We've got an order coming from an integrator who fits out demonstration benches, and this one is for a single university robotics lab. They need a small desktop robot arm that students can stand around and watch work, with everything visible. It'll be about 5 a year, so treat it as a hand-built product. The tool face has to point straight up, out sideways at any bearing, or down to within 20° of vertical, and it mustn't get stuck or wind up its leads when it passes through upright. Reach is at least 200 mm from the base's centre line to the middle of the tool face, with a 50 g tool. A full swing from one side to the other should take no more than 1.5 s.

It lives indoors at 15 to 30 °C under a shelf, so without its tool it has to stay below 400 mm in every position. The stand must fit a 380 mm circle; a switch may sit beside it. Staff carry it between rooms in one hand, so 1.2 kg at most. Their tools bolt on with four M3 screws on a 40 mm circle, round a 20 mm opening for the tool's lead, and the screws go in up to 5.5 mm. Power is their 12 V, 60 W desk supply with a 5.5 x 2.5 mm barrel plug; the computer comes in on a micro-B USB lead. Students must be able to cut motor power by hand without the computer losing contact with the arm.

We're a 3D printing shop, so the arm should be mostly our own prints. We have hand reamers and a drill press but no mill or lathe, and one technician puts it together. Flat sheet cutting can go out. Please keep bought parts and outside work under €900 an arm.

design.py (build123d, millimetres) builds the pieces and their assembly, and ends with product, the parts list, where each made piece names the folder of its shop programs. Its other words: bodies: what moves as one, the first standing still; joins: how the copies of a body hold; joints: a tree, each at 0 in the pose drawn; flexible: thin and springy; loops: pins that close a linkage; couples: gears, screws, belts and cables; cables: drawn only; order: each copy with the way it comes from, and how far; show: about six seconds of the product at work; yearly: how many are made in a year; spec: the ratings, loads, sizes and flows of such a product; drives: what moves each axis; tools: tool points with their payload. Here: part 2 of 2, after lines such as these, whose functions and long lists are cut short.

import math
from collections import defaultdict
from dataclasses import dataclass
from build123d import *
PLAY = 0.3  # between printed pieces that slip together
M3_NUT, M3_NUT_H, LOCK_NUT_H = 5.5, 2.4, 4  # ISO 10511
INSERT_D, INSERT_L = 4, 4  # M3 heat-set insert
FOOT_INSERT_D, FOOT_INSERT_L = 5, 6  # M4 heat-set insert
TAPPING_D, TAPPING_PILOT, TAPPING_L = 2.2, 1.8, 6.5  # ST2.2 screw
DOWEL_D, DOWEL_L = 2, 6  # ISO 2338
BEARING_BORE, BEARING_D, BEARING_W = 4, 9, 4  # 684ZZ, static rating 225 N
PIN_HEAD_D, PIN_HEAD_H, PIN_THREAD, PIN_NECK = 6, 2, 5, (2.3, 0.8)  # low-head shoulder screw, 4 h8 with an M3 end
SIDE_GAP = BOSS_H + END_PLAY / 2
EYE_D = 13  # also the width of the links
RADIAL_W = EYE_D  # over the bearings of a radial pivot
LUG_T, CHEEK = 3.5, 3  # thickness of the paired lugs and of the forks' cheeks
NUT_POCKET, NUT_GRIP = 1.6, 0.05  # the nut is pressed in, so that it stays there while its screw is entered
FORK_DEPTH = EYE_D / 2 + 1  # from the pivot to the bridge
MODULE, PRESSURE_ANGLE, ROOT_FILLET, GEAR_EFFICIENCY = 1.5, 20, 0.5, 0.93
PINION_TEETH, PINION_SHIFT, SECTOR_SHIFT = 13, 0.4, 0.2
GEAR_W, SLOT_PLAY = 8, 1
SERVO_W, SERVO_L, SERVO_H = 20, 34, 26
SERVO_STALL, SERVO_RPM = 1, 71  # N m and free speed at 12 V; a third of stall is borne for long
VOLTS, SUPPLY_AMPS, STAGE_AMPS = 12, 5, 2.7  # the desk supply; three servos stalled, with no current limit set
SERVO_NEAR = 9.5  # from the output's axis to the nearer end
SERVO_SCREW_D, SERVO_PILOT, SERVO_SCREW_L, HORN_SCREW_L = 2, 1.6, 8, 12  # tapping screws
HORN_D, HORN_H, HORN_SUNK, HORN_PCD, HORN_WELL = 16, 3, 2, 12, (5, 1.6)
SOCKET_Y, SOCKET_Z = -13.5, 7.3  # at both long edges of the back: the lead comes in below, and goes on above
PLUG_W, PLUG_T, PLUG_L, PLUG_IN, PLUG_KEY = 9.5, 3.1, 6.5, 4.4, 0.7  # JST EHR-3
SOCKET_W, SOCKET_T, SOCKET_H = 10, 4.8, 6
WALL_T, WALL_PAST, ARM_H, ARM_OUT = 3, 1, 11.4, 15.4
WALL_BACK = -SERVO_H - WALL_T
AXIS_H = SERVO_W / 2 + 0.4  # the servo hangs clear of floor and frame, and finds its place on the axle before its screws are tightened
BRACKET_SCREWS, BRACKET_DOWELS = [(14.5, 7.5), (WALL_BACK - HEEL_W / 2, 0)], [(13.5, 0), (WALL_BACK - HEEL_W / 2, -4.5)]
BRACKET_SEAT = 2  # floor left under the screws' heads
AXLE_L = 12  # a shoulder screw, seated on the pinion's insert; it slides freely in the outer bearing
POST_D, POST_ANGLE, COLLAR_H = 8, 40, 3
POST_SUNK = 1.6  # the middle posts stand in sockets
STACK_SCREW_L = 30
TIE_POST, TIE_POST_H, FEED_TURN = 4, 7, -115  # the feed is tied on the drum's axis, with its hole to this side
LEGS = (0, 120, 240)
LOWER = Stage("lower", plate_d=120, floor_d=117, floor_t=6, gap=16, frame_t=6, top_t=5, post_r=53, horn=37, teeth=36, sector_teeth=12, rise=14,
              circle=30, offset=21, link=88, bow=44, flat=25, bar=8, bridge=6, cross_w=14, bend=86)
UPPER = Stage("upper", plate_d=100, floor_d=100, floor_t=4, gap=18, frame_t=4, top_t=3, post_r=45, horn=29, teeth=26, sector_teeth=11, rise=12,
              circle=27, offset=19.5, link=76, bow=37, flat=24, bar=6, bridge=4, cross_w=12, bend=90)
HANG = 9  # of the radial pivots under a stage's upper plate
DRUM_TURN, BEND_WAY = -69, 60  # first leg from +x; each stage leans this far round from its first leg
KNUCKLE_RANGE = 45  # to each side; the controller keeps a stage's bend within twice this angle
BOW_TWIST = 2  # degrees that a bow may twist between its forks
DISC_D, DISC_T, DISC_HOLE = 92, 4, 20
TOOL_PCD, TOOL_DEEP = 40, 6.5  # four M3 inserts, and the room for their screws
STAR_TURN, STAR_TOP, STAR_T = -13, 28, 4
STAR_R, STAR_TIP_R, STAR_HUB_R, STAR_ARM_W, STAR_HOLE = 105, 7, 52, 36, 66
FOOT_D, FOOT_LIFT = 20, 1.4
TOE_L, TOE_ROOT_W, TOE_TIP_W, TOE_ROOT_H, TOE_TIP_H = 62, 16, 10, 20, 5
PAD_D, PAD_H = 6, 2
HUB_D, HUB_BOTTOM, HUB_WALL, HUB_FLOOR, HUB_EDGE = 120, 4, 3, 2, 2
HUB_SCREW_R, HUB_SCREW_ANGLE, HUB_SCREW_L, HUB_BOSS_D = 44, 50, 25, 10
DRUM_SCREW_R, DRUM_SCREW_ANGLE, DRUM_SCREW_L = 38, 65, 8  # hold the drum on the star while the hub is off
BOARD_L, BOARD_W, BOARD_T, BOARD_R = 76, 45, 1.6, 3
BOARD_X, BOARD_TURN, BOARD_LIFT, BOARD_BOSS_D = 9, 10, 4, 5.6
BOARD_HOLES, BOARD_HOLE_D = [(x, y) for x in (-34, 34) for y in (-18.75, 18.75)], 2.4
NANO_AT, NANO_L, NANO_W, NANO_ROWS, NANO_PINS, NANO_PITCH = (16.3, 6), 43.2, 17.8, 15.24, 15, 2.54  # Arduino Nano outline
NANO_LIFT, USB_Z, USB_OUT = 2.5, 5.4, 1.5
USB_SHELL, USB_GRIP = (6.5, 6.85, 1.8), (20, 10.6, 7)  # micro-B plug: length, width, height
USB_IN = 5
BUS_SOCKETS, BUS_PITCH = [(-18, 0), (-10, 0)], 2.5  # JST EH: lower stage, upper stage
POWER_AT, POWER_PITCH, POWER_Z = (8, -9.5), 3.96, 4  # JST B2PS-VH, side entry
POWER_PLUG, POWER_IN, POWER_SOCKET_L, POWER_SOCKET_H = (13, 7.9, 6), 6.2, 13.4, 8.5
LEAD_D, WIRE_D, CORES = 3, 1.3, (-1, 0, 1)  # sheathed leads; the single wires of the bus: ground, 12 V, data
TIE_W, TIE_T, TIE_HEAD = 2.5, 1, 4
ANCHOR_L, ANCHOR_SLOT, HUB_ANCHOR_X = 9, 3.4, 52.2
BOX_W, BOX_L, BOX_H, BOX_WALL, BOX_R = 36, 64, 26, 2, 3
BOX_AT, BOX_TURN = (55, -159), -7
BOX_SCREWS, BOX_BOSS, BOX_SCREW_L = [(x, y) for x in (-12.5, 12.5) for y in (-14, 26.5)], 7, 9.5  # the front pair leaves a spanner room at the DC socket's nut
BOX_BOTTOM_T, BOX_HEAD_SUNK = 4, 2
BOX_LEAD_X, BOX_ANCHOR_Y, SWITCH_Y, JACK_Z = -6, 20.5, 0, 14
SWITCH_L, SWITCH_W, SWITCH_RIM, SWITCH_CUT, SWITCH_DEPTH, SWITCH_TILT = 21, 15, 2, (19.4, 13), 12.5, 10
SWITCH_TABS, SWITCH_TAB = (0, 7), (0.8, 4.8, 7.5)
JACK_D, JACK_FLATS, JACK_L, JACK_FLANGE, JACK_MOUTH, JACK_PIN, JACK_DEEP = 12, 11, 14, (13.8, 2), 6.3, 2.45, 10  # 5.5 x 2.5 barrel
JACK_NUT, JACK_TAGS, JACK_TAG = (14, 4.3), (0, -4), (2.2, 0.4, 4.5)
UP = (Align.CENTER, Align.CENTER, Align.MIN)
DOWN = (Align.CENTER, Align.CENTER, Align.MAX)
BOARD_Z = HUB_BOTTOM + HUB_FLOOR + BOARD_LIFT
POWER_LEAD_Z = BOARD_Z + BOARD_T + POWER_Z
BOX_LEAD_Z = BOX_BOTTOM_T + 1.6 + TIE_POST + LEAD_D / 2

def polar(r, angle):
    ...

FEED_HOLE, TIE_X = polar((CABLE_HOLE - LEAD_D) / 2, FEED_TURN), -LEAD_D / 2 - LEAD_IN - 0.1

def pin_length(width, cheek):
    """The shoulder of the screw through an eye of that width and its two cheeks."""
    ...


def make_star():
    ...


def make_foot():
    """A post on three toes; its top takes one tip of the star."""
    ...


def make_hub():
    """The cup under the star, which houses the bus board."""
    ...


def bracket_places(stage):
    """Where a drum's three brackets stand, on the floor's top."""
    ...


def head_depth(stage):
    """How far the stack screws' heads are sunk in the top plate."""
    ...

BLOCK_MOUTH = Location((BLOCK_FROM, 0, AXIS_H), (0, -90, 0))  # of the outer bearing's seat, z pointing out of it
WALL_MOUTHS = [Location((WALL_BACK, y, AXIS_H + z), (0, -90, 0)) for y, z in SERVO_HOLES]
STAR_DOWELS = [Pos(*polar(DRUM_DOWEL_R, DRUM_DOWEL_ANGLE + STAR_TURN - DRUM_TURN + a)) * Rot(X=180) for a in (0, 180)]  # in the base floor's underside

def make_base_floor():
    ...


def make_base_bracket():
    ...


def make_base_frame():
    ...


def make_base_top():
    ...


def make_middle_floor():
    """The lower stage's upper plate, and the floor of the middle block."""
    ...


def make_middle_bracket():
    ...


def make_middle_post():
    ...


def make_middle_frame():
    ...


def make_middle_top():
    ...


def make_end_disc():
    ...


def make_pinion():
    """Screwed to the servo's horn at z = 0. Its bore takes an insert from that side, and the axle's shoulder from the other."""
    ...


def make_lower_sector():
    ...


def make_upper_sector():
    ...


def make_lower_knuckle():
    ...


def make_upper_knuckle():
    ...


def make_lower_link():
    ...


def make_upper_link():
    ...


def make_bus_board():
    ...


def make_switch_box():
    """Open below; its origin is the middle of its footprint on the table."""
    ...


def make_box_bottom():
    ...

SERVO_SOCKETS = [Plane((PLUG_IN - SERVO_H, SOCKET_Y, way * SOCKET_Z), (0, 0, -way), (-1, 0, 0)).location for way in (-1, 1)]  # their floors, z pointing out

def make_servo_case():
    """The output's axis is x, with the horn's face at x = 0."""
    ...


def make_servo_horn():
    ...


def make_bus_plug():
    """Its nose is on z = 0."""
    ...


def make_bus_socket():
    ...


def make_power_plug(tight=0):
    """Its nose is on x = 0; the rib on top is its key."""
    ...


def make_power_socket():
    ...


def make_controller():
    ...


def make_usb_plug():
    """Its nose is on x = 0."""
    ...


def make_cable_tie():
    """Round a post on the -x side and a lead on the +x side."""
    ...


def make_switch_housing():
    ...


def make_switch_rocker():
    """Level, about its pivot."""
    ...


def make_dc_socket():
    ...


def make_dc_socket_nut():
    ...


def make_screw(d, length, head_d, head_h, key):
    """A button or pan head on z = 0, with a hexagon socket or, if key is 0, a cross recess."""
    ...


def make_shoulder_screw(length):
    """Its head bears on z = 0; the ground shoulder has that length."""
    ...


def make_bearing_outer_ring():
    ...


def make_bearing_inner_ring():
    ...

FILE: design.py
def make_dowel():
    with BuildPart() as dowel:
        Cylinder(DOWEL_D / 2, DOWEL_L, align=UP)
        chamfer(dowel.edges().filter_by(GeomType.CIRCLE), 0.2)
    return dowel.part


def make_lock_nut():
    with BuildPart() as nut:
        with BuildSketch():
            RegularPolygon(M3_NUT / 2, 6, major_radius=False)
        extrude(amount=M3_NUT_H)
        Cylinder(M3_NUT / 2 - 0.15, LOCK_NUT_H, align=UP)
        fillet(nut.edges().group_by(Axis.Z)[-1], 0.5)
        Hole(1.5)
    return nut.part


def make_insert(d, thread, length):
    with BuildPart() as insert:
        Cylinder(d / 2, length, align=DOWN)
        Hole(thread / 2)
    return insert.part


def make_pad():
    with BuildPart() as pad:
        Cone(PAD_D / 2 - 0.5, PAD_D / 2, PAD_H, align=DOWN)
    return pad.part


# Where each copy stands, what it moves with, what holds it, and the order in which it goes in

PLACES, BODIES = defaultdict(list), defaultdict(list, base=[])
JOINS, JOINTS, LOOPS, COUPLES, DRIVES, CABLES, ORDER = [], [], [], [], [], [], []
FLIP, TO_X, TO_Y = Rot(180, 0, 0), Rot(0, 90, 0), Rot(-90, 0, 0)  # turn z downward, into x, into y


def point(frame, x=0, y=0, z=0):
    return (frame * Pos(x, y, z)).position


def way(frame, x=0, y=0, z=0):
    return (point(frame, x, y, z) - frame.position).normalized()


def copy_of(piece, at, body):
    PLACES[piece].append(at)
    BODIES[body].append(name := f"{piece}-{len(PLACES[piece])}")
    return name


def put(copies, direction=None, travel=12):
    step = {"put": [copies] if isinstance(copies, str) else copies}
    return step | ({"from": direction, "travel": travel} if direction else {})


def group(name, steps):
    ORDER.append({"group": name, "steps": steps})
    return "@" + name


def fitted(piece, at, body, travel=12, join=None):
    """A copy that comes in along its own z axis; join is (the copy that holds it, how)."""
    name = copy_of(piece, at, body)
    if join:
        JOINS.append([name, *join])
    return put(name, way(at, z=1), travel)


def bearing(at, eye, eye_body, pin_body, travel):
    """Pressed into the eye, whose face is at z = 0."""
    seat = at * Pos(Z=-BEARING_W)
    outer, inner = copy_of("Bearing outer ring", seat, eye_body), copy_of("Bearing inner ring", seat, pin_body)
    JOINS.append([outer, eye, "press"])
    return put([outer, inner], way(at, z=1), travel)


def bearing_pair(at, length, eye, eye_body, pin_body):
    """The steps that fill an eye whose middle is at the origin, along z."""
    return [bearing(at * side * Pos(Z=length / 2), eye, eye_body, pin_body, BEARING_W + 1) for side in (FLIP, Location())]


def fork_bolt(at, length, cheek, screw, fork, body, reach=None):
    """The steps that pin an eye between a fork's two cheeks, the head toward +z; where the nut lies inside a stage, it is brought in from reach."""
    outside = length / 2 + SIDE_GAP + cheek
    nut = fitted("Lock nut", at * FLIP * Pos(Z=outside - NUT_POCKET), body, 3, (fork, "press"))
    if reach:
        nut = {"put": nut["put"], "path": [way(at, z=-1) * 3, *reach]}
    return [nut, fitted(screw, at * Pos(Z=outside), body, 2 * outside + 6)]


def hinge(name, on, moves, at, **more):
    JOINTS.append({"name": name, "type": "hinge", "on": on, "moves": moves, "at": at.position, "axis": way(at, z=1), **more})


def lean(bend, toward):
    """The direction from a stage's lower sphere centre to its upper one."""
    return Vector(*polar(math.sin(math.radians(bend / 2)), toward), math.cos(math.radians(bend / 2)))


def knuckle_angle(bend, toward, leg):
    d = lean(bend, toward - leg)
    return math.degrees(math.atan2(-d.Y, d.Z))


def solve(stage, centre, bend, toward):
    """The frames of a stage's upper sphere centre and of each leg's sector, link and cross knuckle.

    This kind of joint is overconstrained: over the cone its legs differ on the distance between the centres by up to 1.3 mm.
    The upper plate tilts about a degree to suit, and the bows twist by up to a degree, which costs a sector about 0.13 N m."""
    d = lean(bend, toward)
    spans = [math.sqrt(1 - d.dot(Vector(polar(1, leg))) ** 2) for leg in LEGS]
    distance = sum(2 * stage.offset * c + math.sqrt(stage.link**2 - (2 * stage.circle * c) ** 2) for c in spans) / 3
    top = centre * Location(d * distance, Vector(polar(1, toward + 90)), bend) * Rot(Z=180)
    legs = []
    for leg in LEGS:
        angle = knuckle_angle(bend, toward, leg)
        sector = centre * Rot(Z=leg) * Rot(X=angle)
        knuckle = top * Rot(Z=leg) * Pos(X=stage.circle) * Rot(X=180 + angle)
        a, b = point(sector, stage.circle, 0, stage.offset), point(knuckle, z=stage.offset)
        legs.append((sector, Plane(a, way(sector, y=1).cross(b - a), b - a).location, knuckle))
    return top, legs


def cable(d, finish, *through):
    CABLES.append({"d": d, "finish": finish, "through": list(through)})


def via(body, frame, at, direction):
    return [body, point(frame, *at), way(frame, *direction)]


def plug_top(stage, height):
    """Where the wires leave a plug on the back of a drum's first servo, from the floor's top."""
    return stage.horn - SERVO_H + PLUG_IN - PLUG_L, SOCKET_Y - stage.side, AXIS_H + height


def into_servo(stage, body, frame, core):
    """The last points of a wire that comes from the drum's middle, over a bracket's heel, into the lower plug."""
    x, y, z = plug_top(stage, -SOCKET_Z)
    return [via(body, frame, (x - 8, y + 9.5, z + 5.5 + core * WIRE_D), (-0.15, -1, -0.3)), via(body, frame, (x, y + core * BUS_PITCH, z), (1, 0, 0))]


def build_drum(stage, at, body, prefix):
    """The steps that add drives, frame, top plate and sectors to a drum's floor. Each drive is lined up in its own bracket, aside."""
    steps, floor_top = [], at * Pos(Z=stage.floor_t)
    centre = at * Pos(Z=stage.height + stage.rise)
    ratio, mesh = stage.teeth / PINION_TEETH, math.degrees(math.atan2(-stage.drop, -stage.side))
    pinions = []
    for n, (leg, place) in enumerate(zip(LEGS, bracket_places(stage)), 1):
        stand = at * place
        servo = stand * Pos(Z=AXIS_H)
        turn = mesh + 180 + 180 / PINION_TEETH - (knuckle_angle(stage.bend, BEND_WAY, leg) - 180 - mesh) * ratio
        output, wheel = servo * Plane.YZ.location * Rot(Z=turn), f"{stage.name} pinion {n}"
        case, horn, pinion = copy_of("Servo case", servo, body), copy_of("Servo horn", output, wheel), copy_of("Pinion", output, wheel)
        gear = group(wheel, [put(pinion), fitted("Insert", output * FLIP, wheel, 8, (pinion, "press"))])
        screws = [fitted("Horn screw", output * Pos(*polar(HORN_PCD / 2, a), GEAR_W), wheel, 14) for a in range(0, 360, 90)]
        motor = group(f"{stage.name} servo {n}", [put([case, horn]), put(gear, way(output, z=1), 3), *screws])
        bracket = copy_of(f"{prefix} bracket", stand, body)
        unit = [put(bracket), *[fitted("Dowel", stand * Pos(x, y, DOWEL_L / 2) * FLIP, body, 5, (bracket, "press")) for x, y in BRACKET_DOWELS]]
        unit += [bearing(stand * BLOCK_MOUTH, bracket, body, wheel, 45), put(motor, way(at, z=1), 25), fitted("Axle screw", output * Pos(Z=INSERT_L + AXLE_L), wheel, 25)]
        unit += [fitted("Servo screw", stand * mouth, body) for mouth in WALL_MOUTHS]
        unit += [fitted("Bus plug", servo * socket, body, 8, (case, "press")) for socket in SERVO_SOCKETS[: 1 if n == 3 else 2]]
        steps.append(put(group(f"{stage.name} drive {n}", unit), way(at, z=1), 28))
        steps += [fitted("Bracket screw", stand * Pos(x, y, -BRACKET_SEAT) * FLIP, body, 22) for x, y in BRACKET_SCREWS]
        pinions.append((case, horn, pinion, wheel, output))
    posts = [at * Rot(Z=leg + POST_ANGLE) * Pos(X=stage.post_r) for leg in LEGS]
    if stage is UPPER:
        steps += [fitted("Middle post", post * Pos(Z=stage.floor_t), body, 25) for post in posts]
    steps.append(put(copy_of(f"{prefix} frame", floor_top * Pos(Z=stage.gap), body), way(at, z=1), 25))
    steps.append(put(top := copy_of(f"{prefix} top", at * Pos(Z=stage.height - stage.top_t), body), way(at, z=1), 5))
    steps += [fitted("Stack screw", post * Pos(Z=stage.height - head_depth(stage)), body, STACK_SCREW_L + 4) for post in posts]

    for n, (leg, (sector, _, _), (case, horn, pinion, wheel, output)) in enumerate(zip(LEGS, solve(stage, centre, stage.bend, BEND_WAY)[1], pinions), 1):
        moving, joint = f"{stage.name} sector {n}", f"{stage.name} {n}"
        name, root = copy_of(f"{stage.name.title()} sector", sector, moving), centre * Rot(Z=leg) * Pos(X=stage.root) * TO_X
        radial, cross = bearing_pair(root, RADIAL_W, name, moving, body), bearing_pair(sector * Pos(stage.circle, 0, stage.offset) * TO_Y, stage.cross_w, name, moving, f"{stage.name} link {n}")
        steps += [put(group(moving, [put(name), *radial, *cross]), way(centre * Rot(Z=leg), 0, stage.side, stage.drop), 45), *fork_bolt(root, RADIAL_W, LUG_T, "Radial screw", top, body)]
        # Three sectors share two freedoms: one runs through its range with another held upright, and the last follows.
        held = 1 if n == 3 else 3
        posed, held_posed = (round(knuckle_angle(stage.bend, BEND_WAY, LEGS[k - 1])) for k in (n, held))
        hinge(joint, body, moving, root, range=[-KNUCKLE_RANGE - posed, KNUCKLE_RANGE - posed], after={f"{stage.name} {held}": -held_posed})
        hinge(wheel, body, wheel, output)
        COUPLES.append({"follows": wheel, "drive": joint, "ratio": -ratio, "between": [pinion, name]})
        DRIVES.append({"joint": joint, "by": [case, horn], "rated": round(SERVO_STALL / 3 * ratio * GEAR_EFFICIENCY, 2), "peak": round(SERVO_STALL * ratio * GEAR_EFFICIENCY, 2), "speed": round(6 * SERVO_RPM / ratio)})

    x, y, z = plug_top(stage, SOCKET_Z)
    corner = stage.horn + WALL_BACK, SERVO_NEAR + PLAY - stage.side
    for leg in LEGS[:2]:  # each servo's three wires run round its own corner, over the bracket's arm, to the back of the next
        this, following = floor_top * Rot(Z=leg), floor_top * Rot(Z=leg + 120)
        for core in CORES:  # pin 1 to pin 1: the upper socket is the lower one turned half round, so its pins count the other way
            level = ARM_H + 2.4 + core * WIRE_D
            cable(WIRE_D, "black plastic",
                  via(body, this, (x, y - core * BUS_PITCH, z), (-1, 0, 0)),
                  via(body, this, (x - 6.4 - core * WIRE_D, y + 8.5, level + 0.8), (0, 1, -0.15)),
                  via(body, this, (corner[0] - 3, corner[1] - 3, level), (0.15, 1, 0)),
                  via(body, this, (corner[0] + 2, corner[1] + 1.7, level), (1, 0, 0)),
                  via(body, this, (corner[0] + 9, corner[1] + 2.5, level), (1, 0.3, -0.1)),
                  *into_servo(stage, body, following, core))
    return steps


def head_pin(stage, n):
    """The body of the pin at the upper end of a stage's nth link; it moves a little against the link's foot as the bow twists."""
    return f"{stage.name} link {n}" + ("" if n == 1 else " head")


def build_knuckles(stage, legs, roof, holder, body):
    """The steps that hang two cross knuckles between the lugs of a stage's upper plate; then the second leg's knuckle, and the steps that pin it there later."""
    steps = []
    for n, (leg, (_, _, knuckle)) in enumerate(zip(LEGS, legs), 1):
        moving, pivot = f"{stage.name} knuckle {n}", roof * Rot(Z=leg) * Pos(X=stage.circle) * TO_X
        name = copy_of(f"{stage.name.title()} knuckle", knuckle, moving)
        radial, cross = bearing_pair(pivot, RADIAL_W, name, moving, body), bearing_pair(knuckle * Pos(Z=stage.offset) * TO_Y, stage.cross_w, name, moving, head_pin(stage, n))
        unit, bolt = group(moving, [put(name), *radial, *cross]), fork_bolt(pivot, RADIAL_W, LUG_T, "Radial screw", holder, body)
        if n == 2:
            later = unit, bolt
        else:
            steps += [put(unit, way(roof, z=-1), 14), *bolt]
    return steps, later


def build_links(stage, legs, roof, body, unit, later):
    """The steps that join a stage's upper plate, built aside as that unit, to its sectors. It is set on one whole leg; the other links slide in sideways, one at a time."""
    links, screw = {}, "Cross screw" if stage is LOWER else "Short cross screw"
    for n, (leg, (sector, link, _)) in enumerate(zip(LEGS, legs), 1):
        moving, pin, cross = f"{stage.name} link {n}", head_pin(stage, n), f"{stage.name} knuckle {n}"
        name = copy_of(f"{stage.name.title()} link", link, moving)
        foot, head = link * TO_Y * FLIP, link * Pos(Z=stage.link) * TO_Y * FLIP
        radial = roof * Rot(Z=leg) * Pos(X=stage.circle) * TO_X
        start = way(link, z=1) if n == 2 else way(link, x=n - 2)
        links[n] = [{"put": [name], "path": [start * (EYE_D + 2), way(link, y=-1) * 60]},
                    *fork_bolt(foot, stage.cross_w, CHEEK, screw, name, moving, [way(sector, x=1) * 60] if n == 1 else None), *fork_bolt(head, stage.cross_w, CHEEK, screw, name, pin)]
        hinge(moving, f"{stage.name} sector {n}", moving, foot)
        if n == 1:
            hinge(cross, moving, cross, head)
            hinge(body, cross, body, radial)
        else:
            hinge(f"{stage.name} bow {n}", moving, pin, link * Pos(Z=stage.link - FORK_DEPTH - stage.bridge / 2), range=[-BOW_TWIST, BOW_TWIST], flexes=name)
            hinge(cross, body, cross, radial)
            LOOPS.extend({"between": [pin, cross], "at": point(head, z=side * (stage.cross_w - BEARING_W) / 2), "axis": way(head, z=1)} for side in (1, -1))
    knuckle, bolt = later
    return [*links[2][:3], put(knuckle, way(legs[1][1], z=1), 20), *links[2][3:], put(unit, way(roof, z=1), 50), *bolt, *links[3], *links[1]]


def tie(at, body, post):
    JOINS.append([name := copy_of("Cable tie", at, body), post, "tie"])
    return {"put": [name], "in_place": "tied"}


STAND, BASE = Rot(Z=STAR_TURN), Pos(Z=STAR_TOP) * Rot(Z=DRUM_TURN)
LOWER_ROOF, LOWER_LEGS = solve(LOWER, BASE * Pos(Z=LOWER.height + LOWER.rise), LOWER.bend, BEND_WAY)
MIDDLE = LOWER_ROOF * Pos(Z=HANG)
UPPER_ROOF, UPPER_LEGS = solve(UPPER, MIDDLE * Pos(Z=UPPER.height + UPPER.rise), UPPER.bend, BEND_WAY)
DISC = UPPER_ROOF * Pos(Z=HANG)
INSIDE = STAND * Rot(Z=BOARD_TURN)
BOARD = INSIDE * Pos(BOARD_X, 0, BOARD_Z)
BOARD_TOP = BOARD * Pos(Z=BOARD_T)
BOX = Pos(*BOX_AT) * Rot(Z=BOX_TURN)
SWITCH, JACK = BOX * Pos(0, SWITCH_Y, BOX_H) * Rot(Z=90), BOX * Pos(0, -BOX_L / 2, JACK_Z) * Rot(X=90)
Z = Vector(0, 0, 1)

# Hub and bus board
board = copy_of("Bus board", BOARD, "base")
soldered = [copy_of("Controller", BOARD_TOP * Pos(*NANO_AT), "base"), copy_of("Power socket", BOARD_TOP * Pos(*POWER_AT), "base"), *[copy_of("Bus socket", BOARD_TOP * Pos(*at), "base") for at in BUS_SOCKETS]]
JOINS += [[name, board, "solder"] for name in soldered]
power_plug = copy_of("Power plug", POWER_PLUG_AT := BOARD_TOP * Pos(*POWER_AT) * Pos(POWER_SOCKET_L - POWER_IN, 0, POWER_Z), "base")
usb_plug = copy_of("USB plug", USB_AT := BOARD_TOP * Pos(*NANO_AT) * Pos(NANO_L / 2 + USB_OUT - USB_IN, 0, USB_Z), "base")
JOINS += [[power_plug, soldered[1], "press"], [usb_plug, soldered[0], "press"]]
board_unit = group("board", [put(board), put(soldered, Z), *[fitted("Bus plug", BOARD_TOP * Pos(*at, SOCKET_H - PLUG_IN), "base", 6, (socket, "press")) for at, socket in zip(BUS_SOCKETS, soldered[2:])]])
hub = copy_of("Hub", STAND * Pos(Z=HUB_BOTTOM), "base")
hub_unit = group("hub", [put(hub), put(board_unit, Z, 25), *[fitted("Board screw", BOARD_TOP * Pos(*at), "base", 25) for at in BOARD_HOLES], put(usb_plug, way(INSIDE, x=1), 20),
                         {"put": [power_plug], "path": [way(INSIDE, x=1) * (POWER_IN + 1), Z * 20]},
                         tie(INSIDE * Pos(HUB_ANCHOR_X, POWER_AT[1], POWER_LEAD_Z - LEAD_D / 2) * Rot(0, -90, 0), "base", hub)])

# Drums and end disc, each built aside
base_floor = copy_of("Base floor", BASE, "base")
hub_screws = [STAND * Pos(*polar(HUB_SCREW_R, HUB_SCREW_ANGLE + a), STAR_TOP) * FLIP for a in range(0, 360, 90)]
drum_screws = [STAND * Pos(*polar(DRUM_SCREW_R, DRUM_SCREW_ANGLE + a), STAR_TOP) * FLIP for a in LEGS]
stack_screws = [BASE * Pos(*polar(LOWER.post_r, POST_ANGLE + a)) * FLIP for a in LEGS]
steps = [put(base_floor), *[fitted("Insert", at, "base", 6, (base_floor, "press")) for at in hub_screws + drum_screws + stack_screws]]
steps += [fitted("Dowel", BASE * at * Pos(Z=-DOWEL_L / 2), "base", 5, (base_floor, "press")) for at in STAR_DOWELS]
base_unit = group("base drum", steps + build_drum(LOWER, BASE, "base", "Base"))
middle_floor = copy_of("Middle floor", MIDDLE, "middle")
inserts = [fitted("Insert", MIDDLE * Pos(*polar(UPPER.post_r, POST_ANGLE + a), -POST_SUNK) * FLIP, "middle", 6, (middle_floor, "press")) for a in LEGS]
steps = [put(middle_floor), *inserts, *build_drum(UPPER, MIDDLE, "middle", "Middle")]
knuckles, lower_later = build_knuckles(LOWER, LOWER_LEGS, LOWER_ROOF, middle_floor, "middle")
middle_unit = group("middle block", steps + knuckles)
end_disc = copy_of("End disc", DISC, "disc")
steps = [put(end_disc), *[fitted("Insert", DISC * Pos(*polar(TOOL_PCD / 2, a), DISC_T), "disc", 6, (end_disc, "press")) for a in range(45, 360, 90)]]
knuckles, upper_later = build_knuckles(UPPER, UPPER_LEGS, UPPER_ROOF, end_disc, "disc")
disc_unit = group("end disc", steps + knuckles)

# Stand
star = copy_of("Star", STAND * Pos(Z=STAR_TOP - STAR_T), "base")
steps = [put(star)]
for n, at in enumerate([STAND * Rot(Z=a) * Pos(X=STAR_R) for a in range(0, 360, 90)], 1):
    foot = copy_of("Foot", at * Pos(Z=FOOT_LIFT), "base")
    pads = [copy_of("Pad", at * Pos(*polar(TOE_L - TOE_TIP_W / 2, a), PAD_H), "base") for a in LEGS]
    JOINS += [[pad, foot, "glue"] for pad in pads]
    unit = group(f"foot {n}", [put(foot), fitted("Foot insert", at * Pos(Z=STAR_TOP - STAR_T), "base", 12, (foot, "press")), put(pads, -Z, 3)])
    steps += [put(unit, -Z, 10), fitted("Foot screw", at * Pos(Z=STAR_TOP), "base")]
steps += [put(base_unit, Z, 10), *[fitted("Drum screw", at * Pos(Z=STAR_T), "base") for at in drum_screws]]
steps += [put(hub_unit, -Z, 30), *[fitted("Hub screw", at * Pos(Z=HUB_SCREW_L - INSERT_L), "base", 32) for at in hub_screws]]

# Links, and the ties of the upper stage's feed
steps += build_links(LOWER, LOWER_LEGS, LOWER_ROOF, "middle", middle_unit, lower_later) + build_links(UPPER, UPPER_LEGS, UPPER_ROOF, "disc", disc_unit, upper_later)
BASE_TIE, MIDDLE_TIE = BASE * Rot(Z=FEED_TURN) * Pos(TIE_X, 0, LOWER.height + TIE_POST_H / 2), MIDDLE * Rot(Z=FEED_TURN) * Pos(TIE_X, 0, -TIE_POST_H / 2)
steps += [tie(BASE_TIE, "base", "Base top-1"), tie(MIDDLE_TIE, "middle", middle_floor)]

# Switch box
box, housing, jack = copy_of("Switch box", BOX, "base"), copy_of("Stop switch", SWITCH, "base"), copy_of("DC socket", JACK, "base")
rocker = copy_of("Stop rocker", SWITCH * Pos(Z=SWITCH_RIM / 2) * Rot(Y=SWITCH_TILT), "rocker")
bottom = copy_of("Box bottom", BOX, "base")
JOINS.append([housing, box, "snap"])
hinge("stop switch", "base", "rocker", SWITCH * Pos(Z=SWITCH_RIM / 2) * TO_Y, range=[-2 * SWITCH_TILT, 0], holds_by=[rocker, housing])
bottom_unit = group("box bottom", [put(bottom), tie(BOX * Pos(BOX_LEAD_X, BOX_ANCHOR_Y, BOX_LEAD_Z - LEAD_D / 2) * Rot(Z=90) * Rot(0, -90, 0), "base", bottom)])
box_unit = group("switch box", [put(box), put(jack, way(JACK, z=1), 20), {"put": [copy_of("DC socket nut", JACK, "base")], "path": [way(JACK, z=-1) * 18, -Z * 25]}, put([housing, rocker], Z, 22),
                                put(bottom_unit, -Z, 15), *[fitted("Box screw", BOX * Pos(*at, BOX_HEAD_SUNK) * FLIP, "base") for at in BOX_SCREWS]])
ORDER += [*steps, put(box_unit, Z, 30)]

# Feeds from the board to each stage's first servo; the upper one runs up the open middle of the lower joint
PLUG_TOP, WORLD, LYING = SOCKET_H - PLUG_IN + PLUG_L, Location(), LEAD_D / 2
(lower_x, _), (upper_x, _), loop_z = *BUS_SOCKETS, PLUG_TOP + 1  # each makes a loop in the hub, so that the hub can be let down and unplugged
for core in CORES:
    pin, beside = core * BUS_PITCH, core * WIRE_D
    cable(WIRE_D, "black plastic",
          via("base", BOARD_TOP, (lower_x, pin, PLUG_TOP), (0, 0, 1)),
          via("base", BOARD_TOP, (lower_x - 5.5, pin, PLUG_TOP + 5.5), (-1, 0, 0)),
          via("base", BOARD_TOP, (lower_x - 22, beside, loop_z - 2), (-1, 0, -0.2)),
          via("base", BOARD_TOP, (lower_x - 32 - beside, -10, loop_z - 3), (0, -1, 0)),
          via("base", BOARD_TOP, (lower_x - 22, -20 - beside, loop_z - 2), (1, 0, 0)),
          via("base", BOARD_TOP, (lower_x + 1 + beside, -11 - beside, loop_z), (0.6, 1, 0.2)),
          via("base", BOARD_TOP, (lower_x + 4 + beside, -4, loop_z + 12), (0, 0, 1)),
          *into_servo(LOWER, "base", BASE * Pos(Z=LOWER.floor_t), core))
jacket = via("base", BOARD_TOP, (upper_x + 16, 0, loop_z + 0.5), (1, 0, -0.1))  # the upper feed's jacket ends here
for core in CORES:
    cable(WIRE_D, "black plastic", via("base", BOARD_TOP, (upper_x, core * BUS_PITCH, PLUG_TOP), (0, 0, 1)), via("base", BOARD_TOP, (upper_x + 5.5, core * WIRE_D * 1.5, PLUG_TOP + 5.5), (1, 0, 0)), jacket)
floor_top = MIDDLE * Pos(Z=UPPER.floor_t)
stripped = via("middle", floor_top, (*polar(3 * LEAD_D, -118), 3 * LEAD_D), (*polar(1, -118), 0))  # and its other end here, between two brackets
cable(LEAD_D, "black rubber", jacket,
      via("base", BOARD_TOP, (upper_x + 30, 14, loop_z - 0.5), (0, 1, 0)),
      via("base", BOARD_TOP, (upper_x + 15, 29, loop_z - 0.5), (-1, 0, 0)),
      via("base", BOARD_TOP, (-BOARD_X, 16, loop_z), (0, -1, 0)),
      via("base", BOARD_TOP, (-BOARD_X, 3.5, loop_z + 13), (0, -0.1, 1)),
      via("base", BASE, (0, 0, LOWER.height - LOWER.top_t), (0, 0, 1)),
      via("base", BASE_TIE, (LEAD_D / 2, 0, TIE_W), (0, 0, 1)),
      via("middle", MIDDLE_TIE, (LEAD_D / 2, 0, -TIE_W), (0, 0, 1)),
      via("middle", floor_top, (0, 0, 0), (0, 0, 1)), stripped)
for core in CORES:
    cable(WIRE_D, "black plastic", stripped, *into_servo(UPPER, "middle", floor_top, core))

# In the box: socket's pin to switch, switch to the lead's plus core, socket's sleeve to its minus core
tag, tab, lead = -BOX_L / 2 + JACK_L + JACK_TAG[2], BOX_H - SWITCH_DEPTH - 5, (BOX_LEAD_X, BOX_ANCHOR_Y - ANCHOR_L / 2, BOX_LEAD_Z)
cable(1.5, "red plastic", via("base", BOX, (0, tag, JACK_Z + JACK_TAGS[0]), (0, 1, -0.2)), via("base", BOX, (0, SWITCH_Y + SWITCH_TABS[0] - SWITCH_TAB[0] / 2, tab), (0, 1, 0)))
cable(1.5, "red plastic", via("base", BOX, (-1.5, SWITCH_Y + SWITCH_TABS[1] + SWITCH_TAB[0] / 2, tab), (-0.3, 1, 0)), via("base", BOX, lead, (0, 1, 0)))
cable(1.5, "black plastic", via("base", BOX, (0, tag, JACK_Z + JACK_TAGS[1]), (-0.3, 1, -0.2)), via("base", BOX, (BOX_LEAD_X - 1, SWITCH_Y, tab - 1), (0, 1, 0)), via("base", BOX, lead, (0, 1, 0)))
cable(LEAD_D, "#4a2418 plastic", via("base", BOX, lead, (0, 1, 0)), via("base", BOX, (BOX_LEAD_X, BOX_L / 2 + 2, BOX_LEAD_Z), (0, 1, 0)), via("base", WORLD, (52, -92, LYING), (-0.1, 1, 0)), via("base", WORLD, (52, -60, LYING), (0.2, 1, 0)),
      via("base", INSIDE, (HUB_D / 2 + 9, POWER_AT[1] - 12, POWER_LEAD_Z - 2), (0.1, 1, 0.3)), via("base", INSIDE, (HUB_D / 2 - 1, POWER_AT[1], POWER_LEAD_Z), (-1, 0, 0)), via("base", POWER_PLUG_AT, (POWER_PLUG[0], 0, 0), (-1, 0, 0)))

cable(LEAD_D, "black rubber", via("base", USB_AT, (USB_SHELL[0] + USB_GRIP[0], 0, 0), (1, 0, 0)), via("base", WORLD, (90, 22, 16), (0.3, 1, -0.1)), via("base", WORLD, (110, 105, LYING), (0, 1, 0)),
      via("base", WORLD, (85, 155, LYING), (-1, 0.8, 0)), via("base", WORLD, (-55, 225, LYING), (-1, 0.7, 0)), via("base", WORLD, (-125, 278, LYING), (-1, 0.3, 0)), via("base", WORLD, (-215, 280, LYING), (-1, -0.2, 0)))


def pose(lower, upper):
    """Two knuckles are named, and the third follows."""
    return {f"{stage.name} {n + 1}": round(knuckle_angle(*aim, LEGS[n]) - knuckle_angle(stage.bend, BEND_WAY, LEGS[n]), 1) for stage, aim in ((LOWER, lower), (UPPER, upper)) for n in (0, 1)}


PINS = {"Radial screw": pin_length(RADIAL_W, LUG_T), "Cross screw": pin_length(LOWER.cross_w, CHEEK), "Short cross screw": pin_length(UPPER.cross_w, CHEEK), "Axle screw": AXLE_L}

if __name__ == "__main__":
    star, foot, hub, pinion, post = make_star(), make_foot(), make_hub(), make_pinion(), make_middle_post()
    lower_sector, lower_link, lower_knuckle = make_lower_sector(), make_lower_link(), make_lower_knuckle()
    upper_sector, upper_link, upper_knuckle = make_upper_sector(), make_upper_link(), make_upper_knuckle()
    base_bracket, middle_bracket, dowel = make_base_bracket(), make_middle_bracket(), make_dowel()
    outer_ring, inner_ring = make_bearing_outer_ring(), make_bearing_inner_ring()
    servo_case, servo_horn, bus_plug, bus_socket, cable_tie = make_servo_case(), make_servo_horn(), make_bus_plug(), make_bus_socket(), make_cable_tie()
    pins = {name: make_shoulder_screw(length) for name, length in PINS.items()}
    m3 = {length: make_screw(3, length, 5.7, 1.65, 2) for length in (DRUM_SCREW_L, HUB_SCREW_L, STACK_SCREW_L)}
    st2 = {length: make_screw(SERVO_SCREW_D, length, 3.8, 1.65, 0) for length in (SERVO_SCREW_L, HORN_SCREW_L)}
    tapping = {length: make_screw(TAPPING_D, length, 4.2, 1.8, 0) for length in (TAPPING_L, BOX_SCREW_L)}
    foot_screw, lock_nut, pad = make_screw(4, 10, 7.6, 2.2, 2.5), make_lock_nut(), make_pad()
    insert, foot_insert = make_insert(INSERT_D, 3, INSERT_L), make_insert(FOOT_INSERT_D, 4, FOOT_INSERT_L)
    assembly = Compound(children=[
        PLACES["Star"][0] * star,  # Star-1
        *[at * foot for at in PLACES["Foot"]],  # Foot
        PLACES["Hub"][0] * hub,  # Hub-1
        BASE * make_base_floor(),  # Base floor-1
        PLACES["Base frame"][0] * make_base_frame(),  # Base frame-1
        PLACES["Base top"][0] * make_base_top(),  # Base top-1
        *[at * lower_sector for at in PLACES["Lower sector"]],  # Lower sector
        *[at * lower_link for at in PLACES["Lower link"]],  # Lower link
        *[at * lower_knuckle for at in PLACES["Lower knuckle"]],  # Lower knuckle
        MIDDLE * make_middle_floor(),  # Middle floor-1
        *[at * post for at in PLACES["Middle post"]],  # Middle post
        PLACES["Middle frame"][0] * make_middle_frame(),  # Middle frame-1
        PLACES["Middle top"][0] * make_middle_top(),  # Middle top-1
        *[at * upper_sector for at in PLACES["Upper sector"]],  # Upper sector
        *[at * upper_link for at in PLACES["Upper link"]],  # Upper link
        *[at * upper_knuckle for at in PLACES["Upper knuckle"]],  # Upper knuckle
        DISC * make_end_disc(),  # End disc-1
        *[at * pinion for at in PLACES["Pinion"]],  # Pinion
        *[at * base_bracket for at in PLACES["Base bracket"]],  # Base bracket
        *[at * middle_bracket for at in PLACES["Middle bracket"]],  # Middle bracket
        BOARD * make_bus_board(),  # Bus board-1
        BOX * make_switch_box(),  # Switch box-1
        BOX * make_box_bottom(),  # Box bottom-1
        *[at * servo_case for at in PLACES["Servo case"]],  # Servo case
        *[at * servo_horn for at in PLACES["Servo horn"]],  # Servo horn
        *[at * outer_ring for at in PLACES["Bearing outer ring"]],  # Bearing outer ring
        *[at * inner_ring for at in PLACES["Bearing inner ring"]],  # Bearing inner ring
        *[at * pins["Radial screw"] for at in PLACES["Radial screw"]],  # Radial screw
        *[at * pins["Cross screw"] for at in PLACES["Cross screw"]],  # Cross screw
        *[at * pins["Short cross screw"] for at in PLACES["Short cross screw"]],  # Short cross screw
        *[at * pins["Axle screw"] for at in PLACES["Axle screw"]],  # Axle screw
        *[at * m3[STACK_SCREW_L] for at in PLACES["Stack screw"]],  # Stack screw
        *[at * m3[HUB_SCREW_L] for at in PLACES["Hub screw"]],  # Hub screw
        *[at * m3[DRUM_SCREW_L] for at in PLACES["Drum screw"]],  # Drum screw
        *[at * foot_screw for at in PLACES["Foot screw"]],  # Foot screw
        *[at * st2[HORN_SCREW_L] for at in PLACES["Horn screw"]],  # Horn screw
        *[at * st2[SERVO_SCREW_L] for at in PLACES["Servo screw"]],  # Servo screw
        *[at * tapping[TAPPING_L] for at in PLACES["Bracket screw"]],  # Bracket screw
        *[at * tapping[TAPPING_L] for at in PLACES["Board screw"]],  # Board screw
        *[at * tapping[BOX_SCREW_L] for at in PLACES["Box screw"]],  # Box screw
        *[at * lock_nut for at in PLACES["Lock nut"]],  # Lock nut
        *[at * dowel for at in PLACES["Dowel"]],  # Dowel
        *[at * insert for at in PLACES["Insert"]],  # Insert
        *[at * foot_insert for at in PLACES["Foot insert"]],  # Foot insert
        *[at * pad for at in PLACES["Pad"]],  # Pad
        PLACES["Controller"][0] * make_controller(),  # Controller-1
        PLACES["Power socket"][0] * make_power_socket(),  # Power socket-1
        POWER_PLUG_AT * make_power_plug(),  # Power plug-1
        *[at * bus_socket for at in PLACES["Bus socket"]],  # Bus socket
        *[at * bus_plug for at in PLACES["Bus plug"]],  # Bus plug
        USB_AT * make_usb_plug(),  # USB plug-1
        *[at * cable_tie for at in PLACES["Cable tie"]],  # Cable tie
        SWITCH * make_switch_housing(),  # Stop switch-1
        PLACES["Stop rocker"][0] * make_switch_rocker(),  # Stop rocker-1
        JACK * make_dc_socket(),  # DC socket-1
        JACK * make_dc_socket_nut(),  # DC socket nut-1
    ])

BLUE, YELLOW, ORANGE = "#1172bd plastic", "#e6d20c plastic", "#d9500f plastic"
PRINTED = {
    "Foot": YELLOW, "Hub": YELLOW, "Base floor": BLUE, "Base frame": YELLOW, "Base top": BLUE,
    "Lower sector": YELLOW, "Lower link": BLUE, "Lower knuckle": YELLOW,
    "Middle floor": BLUE, "Middle post": BLUE, "Middle frame": YELLOW, "Middle top": BLUE,
    "Upper sector": YELLOW, "Upper link": YELLOW, "Upper knuckle": YELLOW, "End disc": BLUE,
    "Pinion": YELLOW, "Base bracket": YELLOW, "Middle bracket": YELLOW, "Switch box": ORANGE, "Box bottom": ORANGE,
}

SERVO = "bus servo XC330-T288, 20 x 34 x 26, 12 V, 0.9 A, 1 N m, 71 rpm, metal gears, 12-bit magnetic encoder"
ROCKER = "snap-in on-off switch with red rocker, 21 x 15, 1-pole, 10 A"
BARREL = "DC power inlet for 5.5 x 2.5 plugs, M12 bush with nut, 24 V 5 A"

product = {
    "name": "3D printed desktop robot arm",
    "yearly": 5,
    "pieces": {
        **{name: {"folder": name.lower().replace(" ", "_"), "material": "PLA", "finish": colour} for name, colour in PRINTED.items()},
        "Star": {"folder": "star", "material": "aluminium 5052-H32", "finish": "aluminium"},
        "Bus board": {"folder": "bus_board", "material": "FR4", "finish": "green plastic"},
        "Servo case": {"bought": SERVO, "material": "PA6-GF30", "finish": "black plastic", "grams": 20},
        "Servo horn": {"bought": SERVO, "material": "PA6-GF30", "finish": "black plastic", "grams": 3},
        "Bearing outer ring": {"bought": "BEARING 684"},
        "Bearing inner ring": {"bought": "BEARING 684"},
        **{name: {"bought": f"low-head shoulder screw {BEARING_BORE} x {length}, M3, 12.9", "material": "alloy steel 12.9", "finish": "blackened steel",
                  "threads": [{"male": True, "d": 3, "pitch": 0.5, "from": [0, 0, -length - PIN_NECK[1]], "to": [0, 0, -length - PIN_THREAD]}]} for name, length in PINS.items()},
        "Stack screw": {"bought": f"ISO7380 M3x{STACK_SCREW_L}", "finish": "blackened steel"},
        "Hub screw": {"bought": f"ISO7380 M3x{HUB_SCREW_L}", "finish": "blackened steel"},
        "Drum screw": {"bought": f"ISO7380 M3x{DRUM_SCREW_L}", "finish": "blackened steel"},
        "Foot screw": {"bought": "ISO7380 M4x10", "finish": "blackened steel"},
        "Horn screw": {"bought": f"TAPPING {SERVO_SCREW_D}x{HORN_SCREW_L}"},
        "Servo screw": {"bought": f"TAPPING {SERVO_SCREW_D}x{SERVO_SCREW_L}"},
        "Bracket screw": {"bought": f"TAPPING {TAPPING_D}x{TAPPING_L}"},
        "Board screw": {"bought": f"TAPPING {TAPPING_D}x{TAPPING_L}"},
        "Box screw": {"bought": f"TAPPING {TAPPING_D}x{BOX_SCREW_L}"},
        "Lock nut": {"bought": "ISO10511 M3", "finish": "blackened steel"},
        "Dowel": {"bought": f"ISO2338 {DOWEL_D}x{DOWEL_L}"},
        "Insert": {"bought": "INSERT M3x4"},
        "Foot insert": {"bought": "INSERT M4x6"},
        "Pad": {"bought": "FOOT 6x2"},
        "Controller": {"bought": "Arduino Nano Every module, 7 to 21 V, with pin headers and micro-B socket", "material": "FR4", "finish": "#0b6a78 plastic", "grams": 6},
        "Power socket": {"bought": "JST VH header, 2 pins, side entry, 10 A", "material": "PA6", "finish": "white plastic", "grams": 0.8},
        "Power plug": {"bought": "JST VH plug, 2 pins, 10 A", "material": "PA6", "finish": "white plastic", "grams": 0.8},
        "Bus socket": {"bought": "JST EH header, 3 pins, 3 A", "material": "PA6", "finish": "white plastic", "grams": 0.3},
        "Bus plug": {"bought": "JST EH plug, 3 pins, 3 A", "material": "PA6", "finish": "white plastic", "grams": 0.3},
        "USB plug": {"bought": "USB plug, micro-B, moulded on a 3 mm cable, 2 A", "material": "PVC", "finish": "black plastic", "grams": 2.8},
        "Cable tie": {"bought": "cable tie 2.5 x 100, nylon, 80 N", "material": "PA6", "finish": "black plastic", "grams": 0.1, "flexible": True},
        "Stop switch": {"bought": ROCKER, "material": "PA6", "finish": "black plastic", "grams": 3},
        "Stop rocker": {"bought": ROCKER, "material": "PA6", "finish": "red plastic", "grams": 1},
        "DC socket": {"bought": BARREL, "material": "PA6-GF30", "finish": "black plastic", "grams": 2.6, "threads": [{"male": True, "d": JACK_D, "pitch": 1, "from": [0, 0, -JACK_L], "to": [0, 0, 0]}]},
        "DC socket nut": {"bought": BARREL, "material": "brass C360", "finish": "nickel", "grams": 2, "threads": [{"male": False, "d": JACK_D, "pitch": 1, "from": [0, 0, -BOX_WALL - JACK_NUT[1]], "to": [0, 0, -BOX_WALL]}]},
    },
    "bodies": dict(BODIES),
    # Machine screws that have no lock nut and shake or turn (axle, stack and drum screws) are bought with a nylon locking patch
    "joins": JOINS,
    "joints": JOINTS,
    "loops": LOOPS,
    "couples": COUPLES,
    # "peak" is the stall torque, which the teeth bear, and which brings the lower cross bearings to their static rating.
    # In use each servo's current limit is 0.4 A, 1 N m at a lower sector and 90 N on a bearing
    "drives": DRIVES,
    "tools": [{"on": "End disc-1", "at": point(DISC, z=DISC_T), "payload_kg": 0.05}],
    # 12 V, 5 A from a short-circuit-proof desk supply, which isn't drawn: DC socket, stop switch, brown twisted pair of 0.5 mm2, bus board.
    # The servos draw 2.4 A at their current limits; were all six stalled with no limit set, 5.4 A would trip the supply.
    # The board's inlet has a slow 4 A fuse, and shuts off a supply that is reversed or over 14 V.
    # It gives each stage 12 V through a resettable fuse that holds 1.5 A and trips by 3 A: three wires to the lower three servos, a three-core lead to the upper three, all 0.2 mm2.
    # Each servo holds its own driver and encoder; the third wire of the chain is the 1 Mbit/s bus. There are no brakes and no fans:
    # when the stop switch opens, the arm sinks against the servos' gears until a bow lies flat on its plate. It is driven there before it is switched off.
    # The servos are set to switch off at 50 C, before the prints soften.
    # 5 V, 0.1 A for the controller and the bus buffer come from the module's regulator, or from the USB lead while the stop switch is open;
    # a diode ahead of the module keeps that off the servos' rail.
    "cables": CABLES,
    "order": ORDER,
    "show": [
        {"move": pose((0, 0), (0, 0)), "seconds": 1.2},
        {"move": pose((70, 150), (70, 150)), "seconds": 1},
        {"move": pose((70, 240), (70, 240)), "seconds": 1},
        {"move": pose((70, 330), (70, 330)), "seconds": 1},
        {"move": pose((LOWER.bend, BEND_WAY), (UPPER.bend, BEND_WAY)), "seconds": 1.3},
    ],
    "spec": {"grams": 900, "volts": VOLTS, "watts": VOLTS * SUPPLY_AMPS},
}
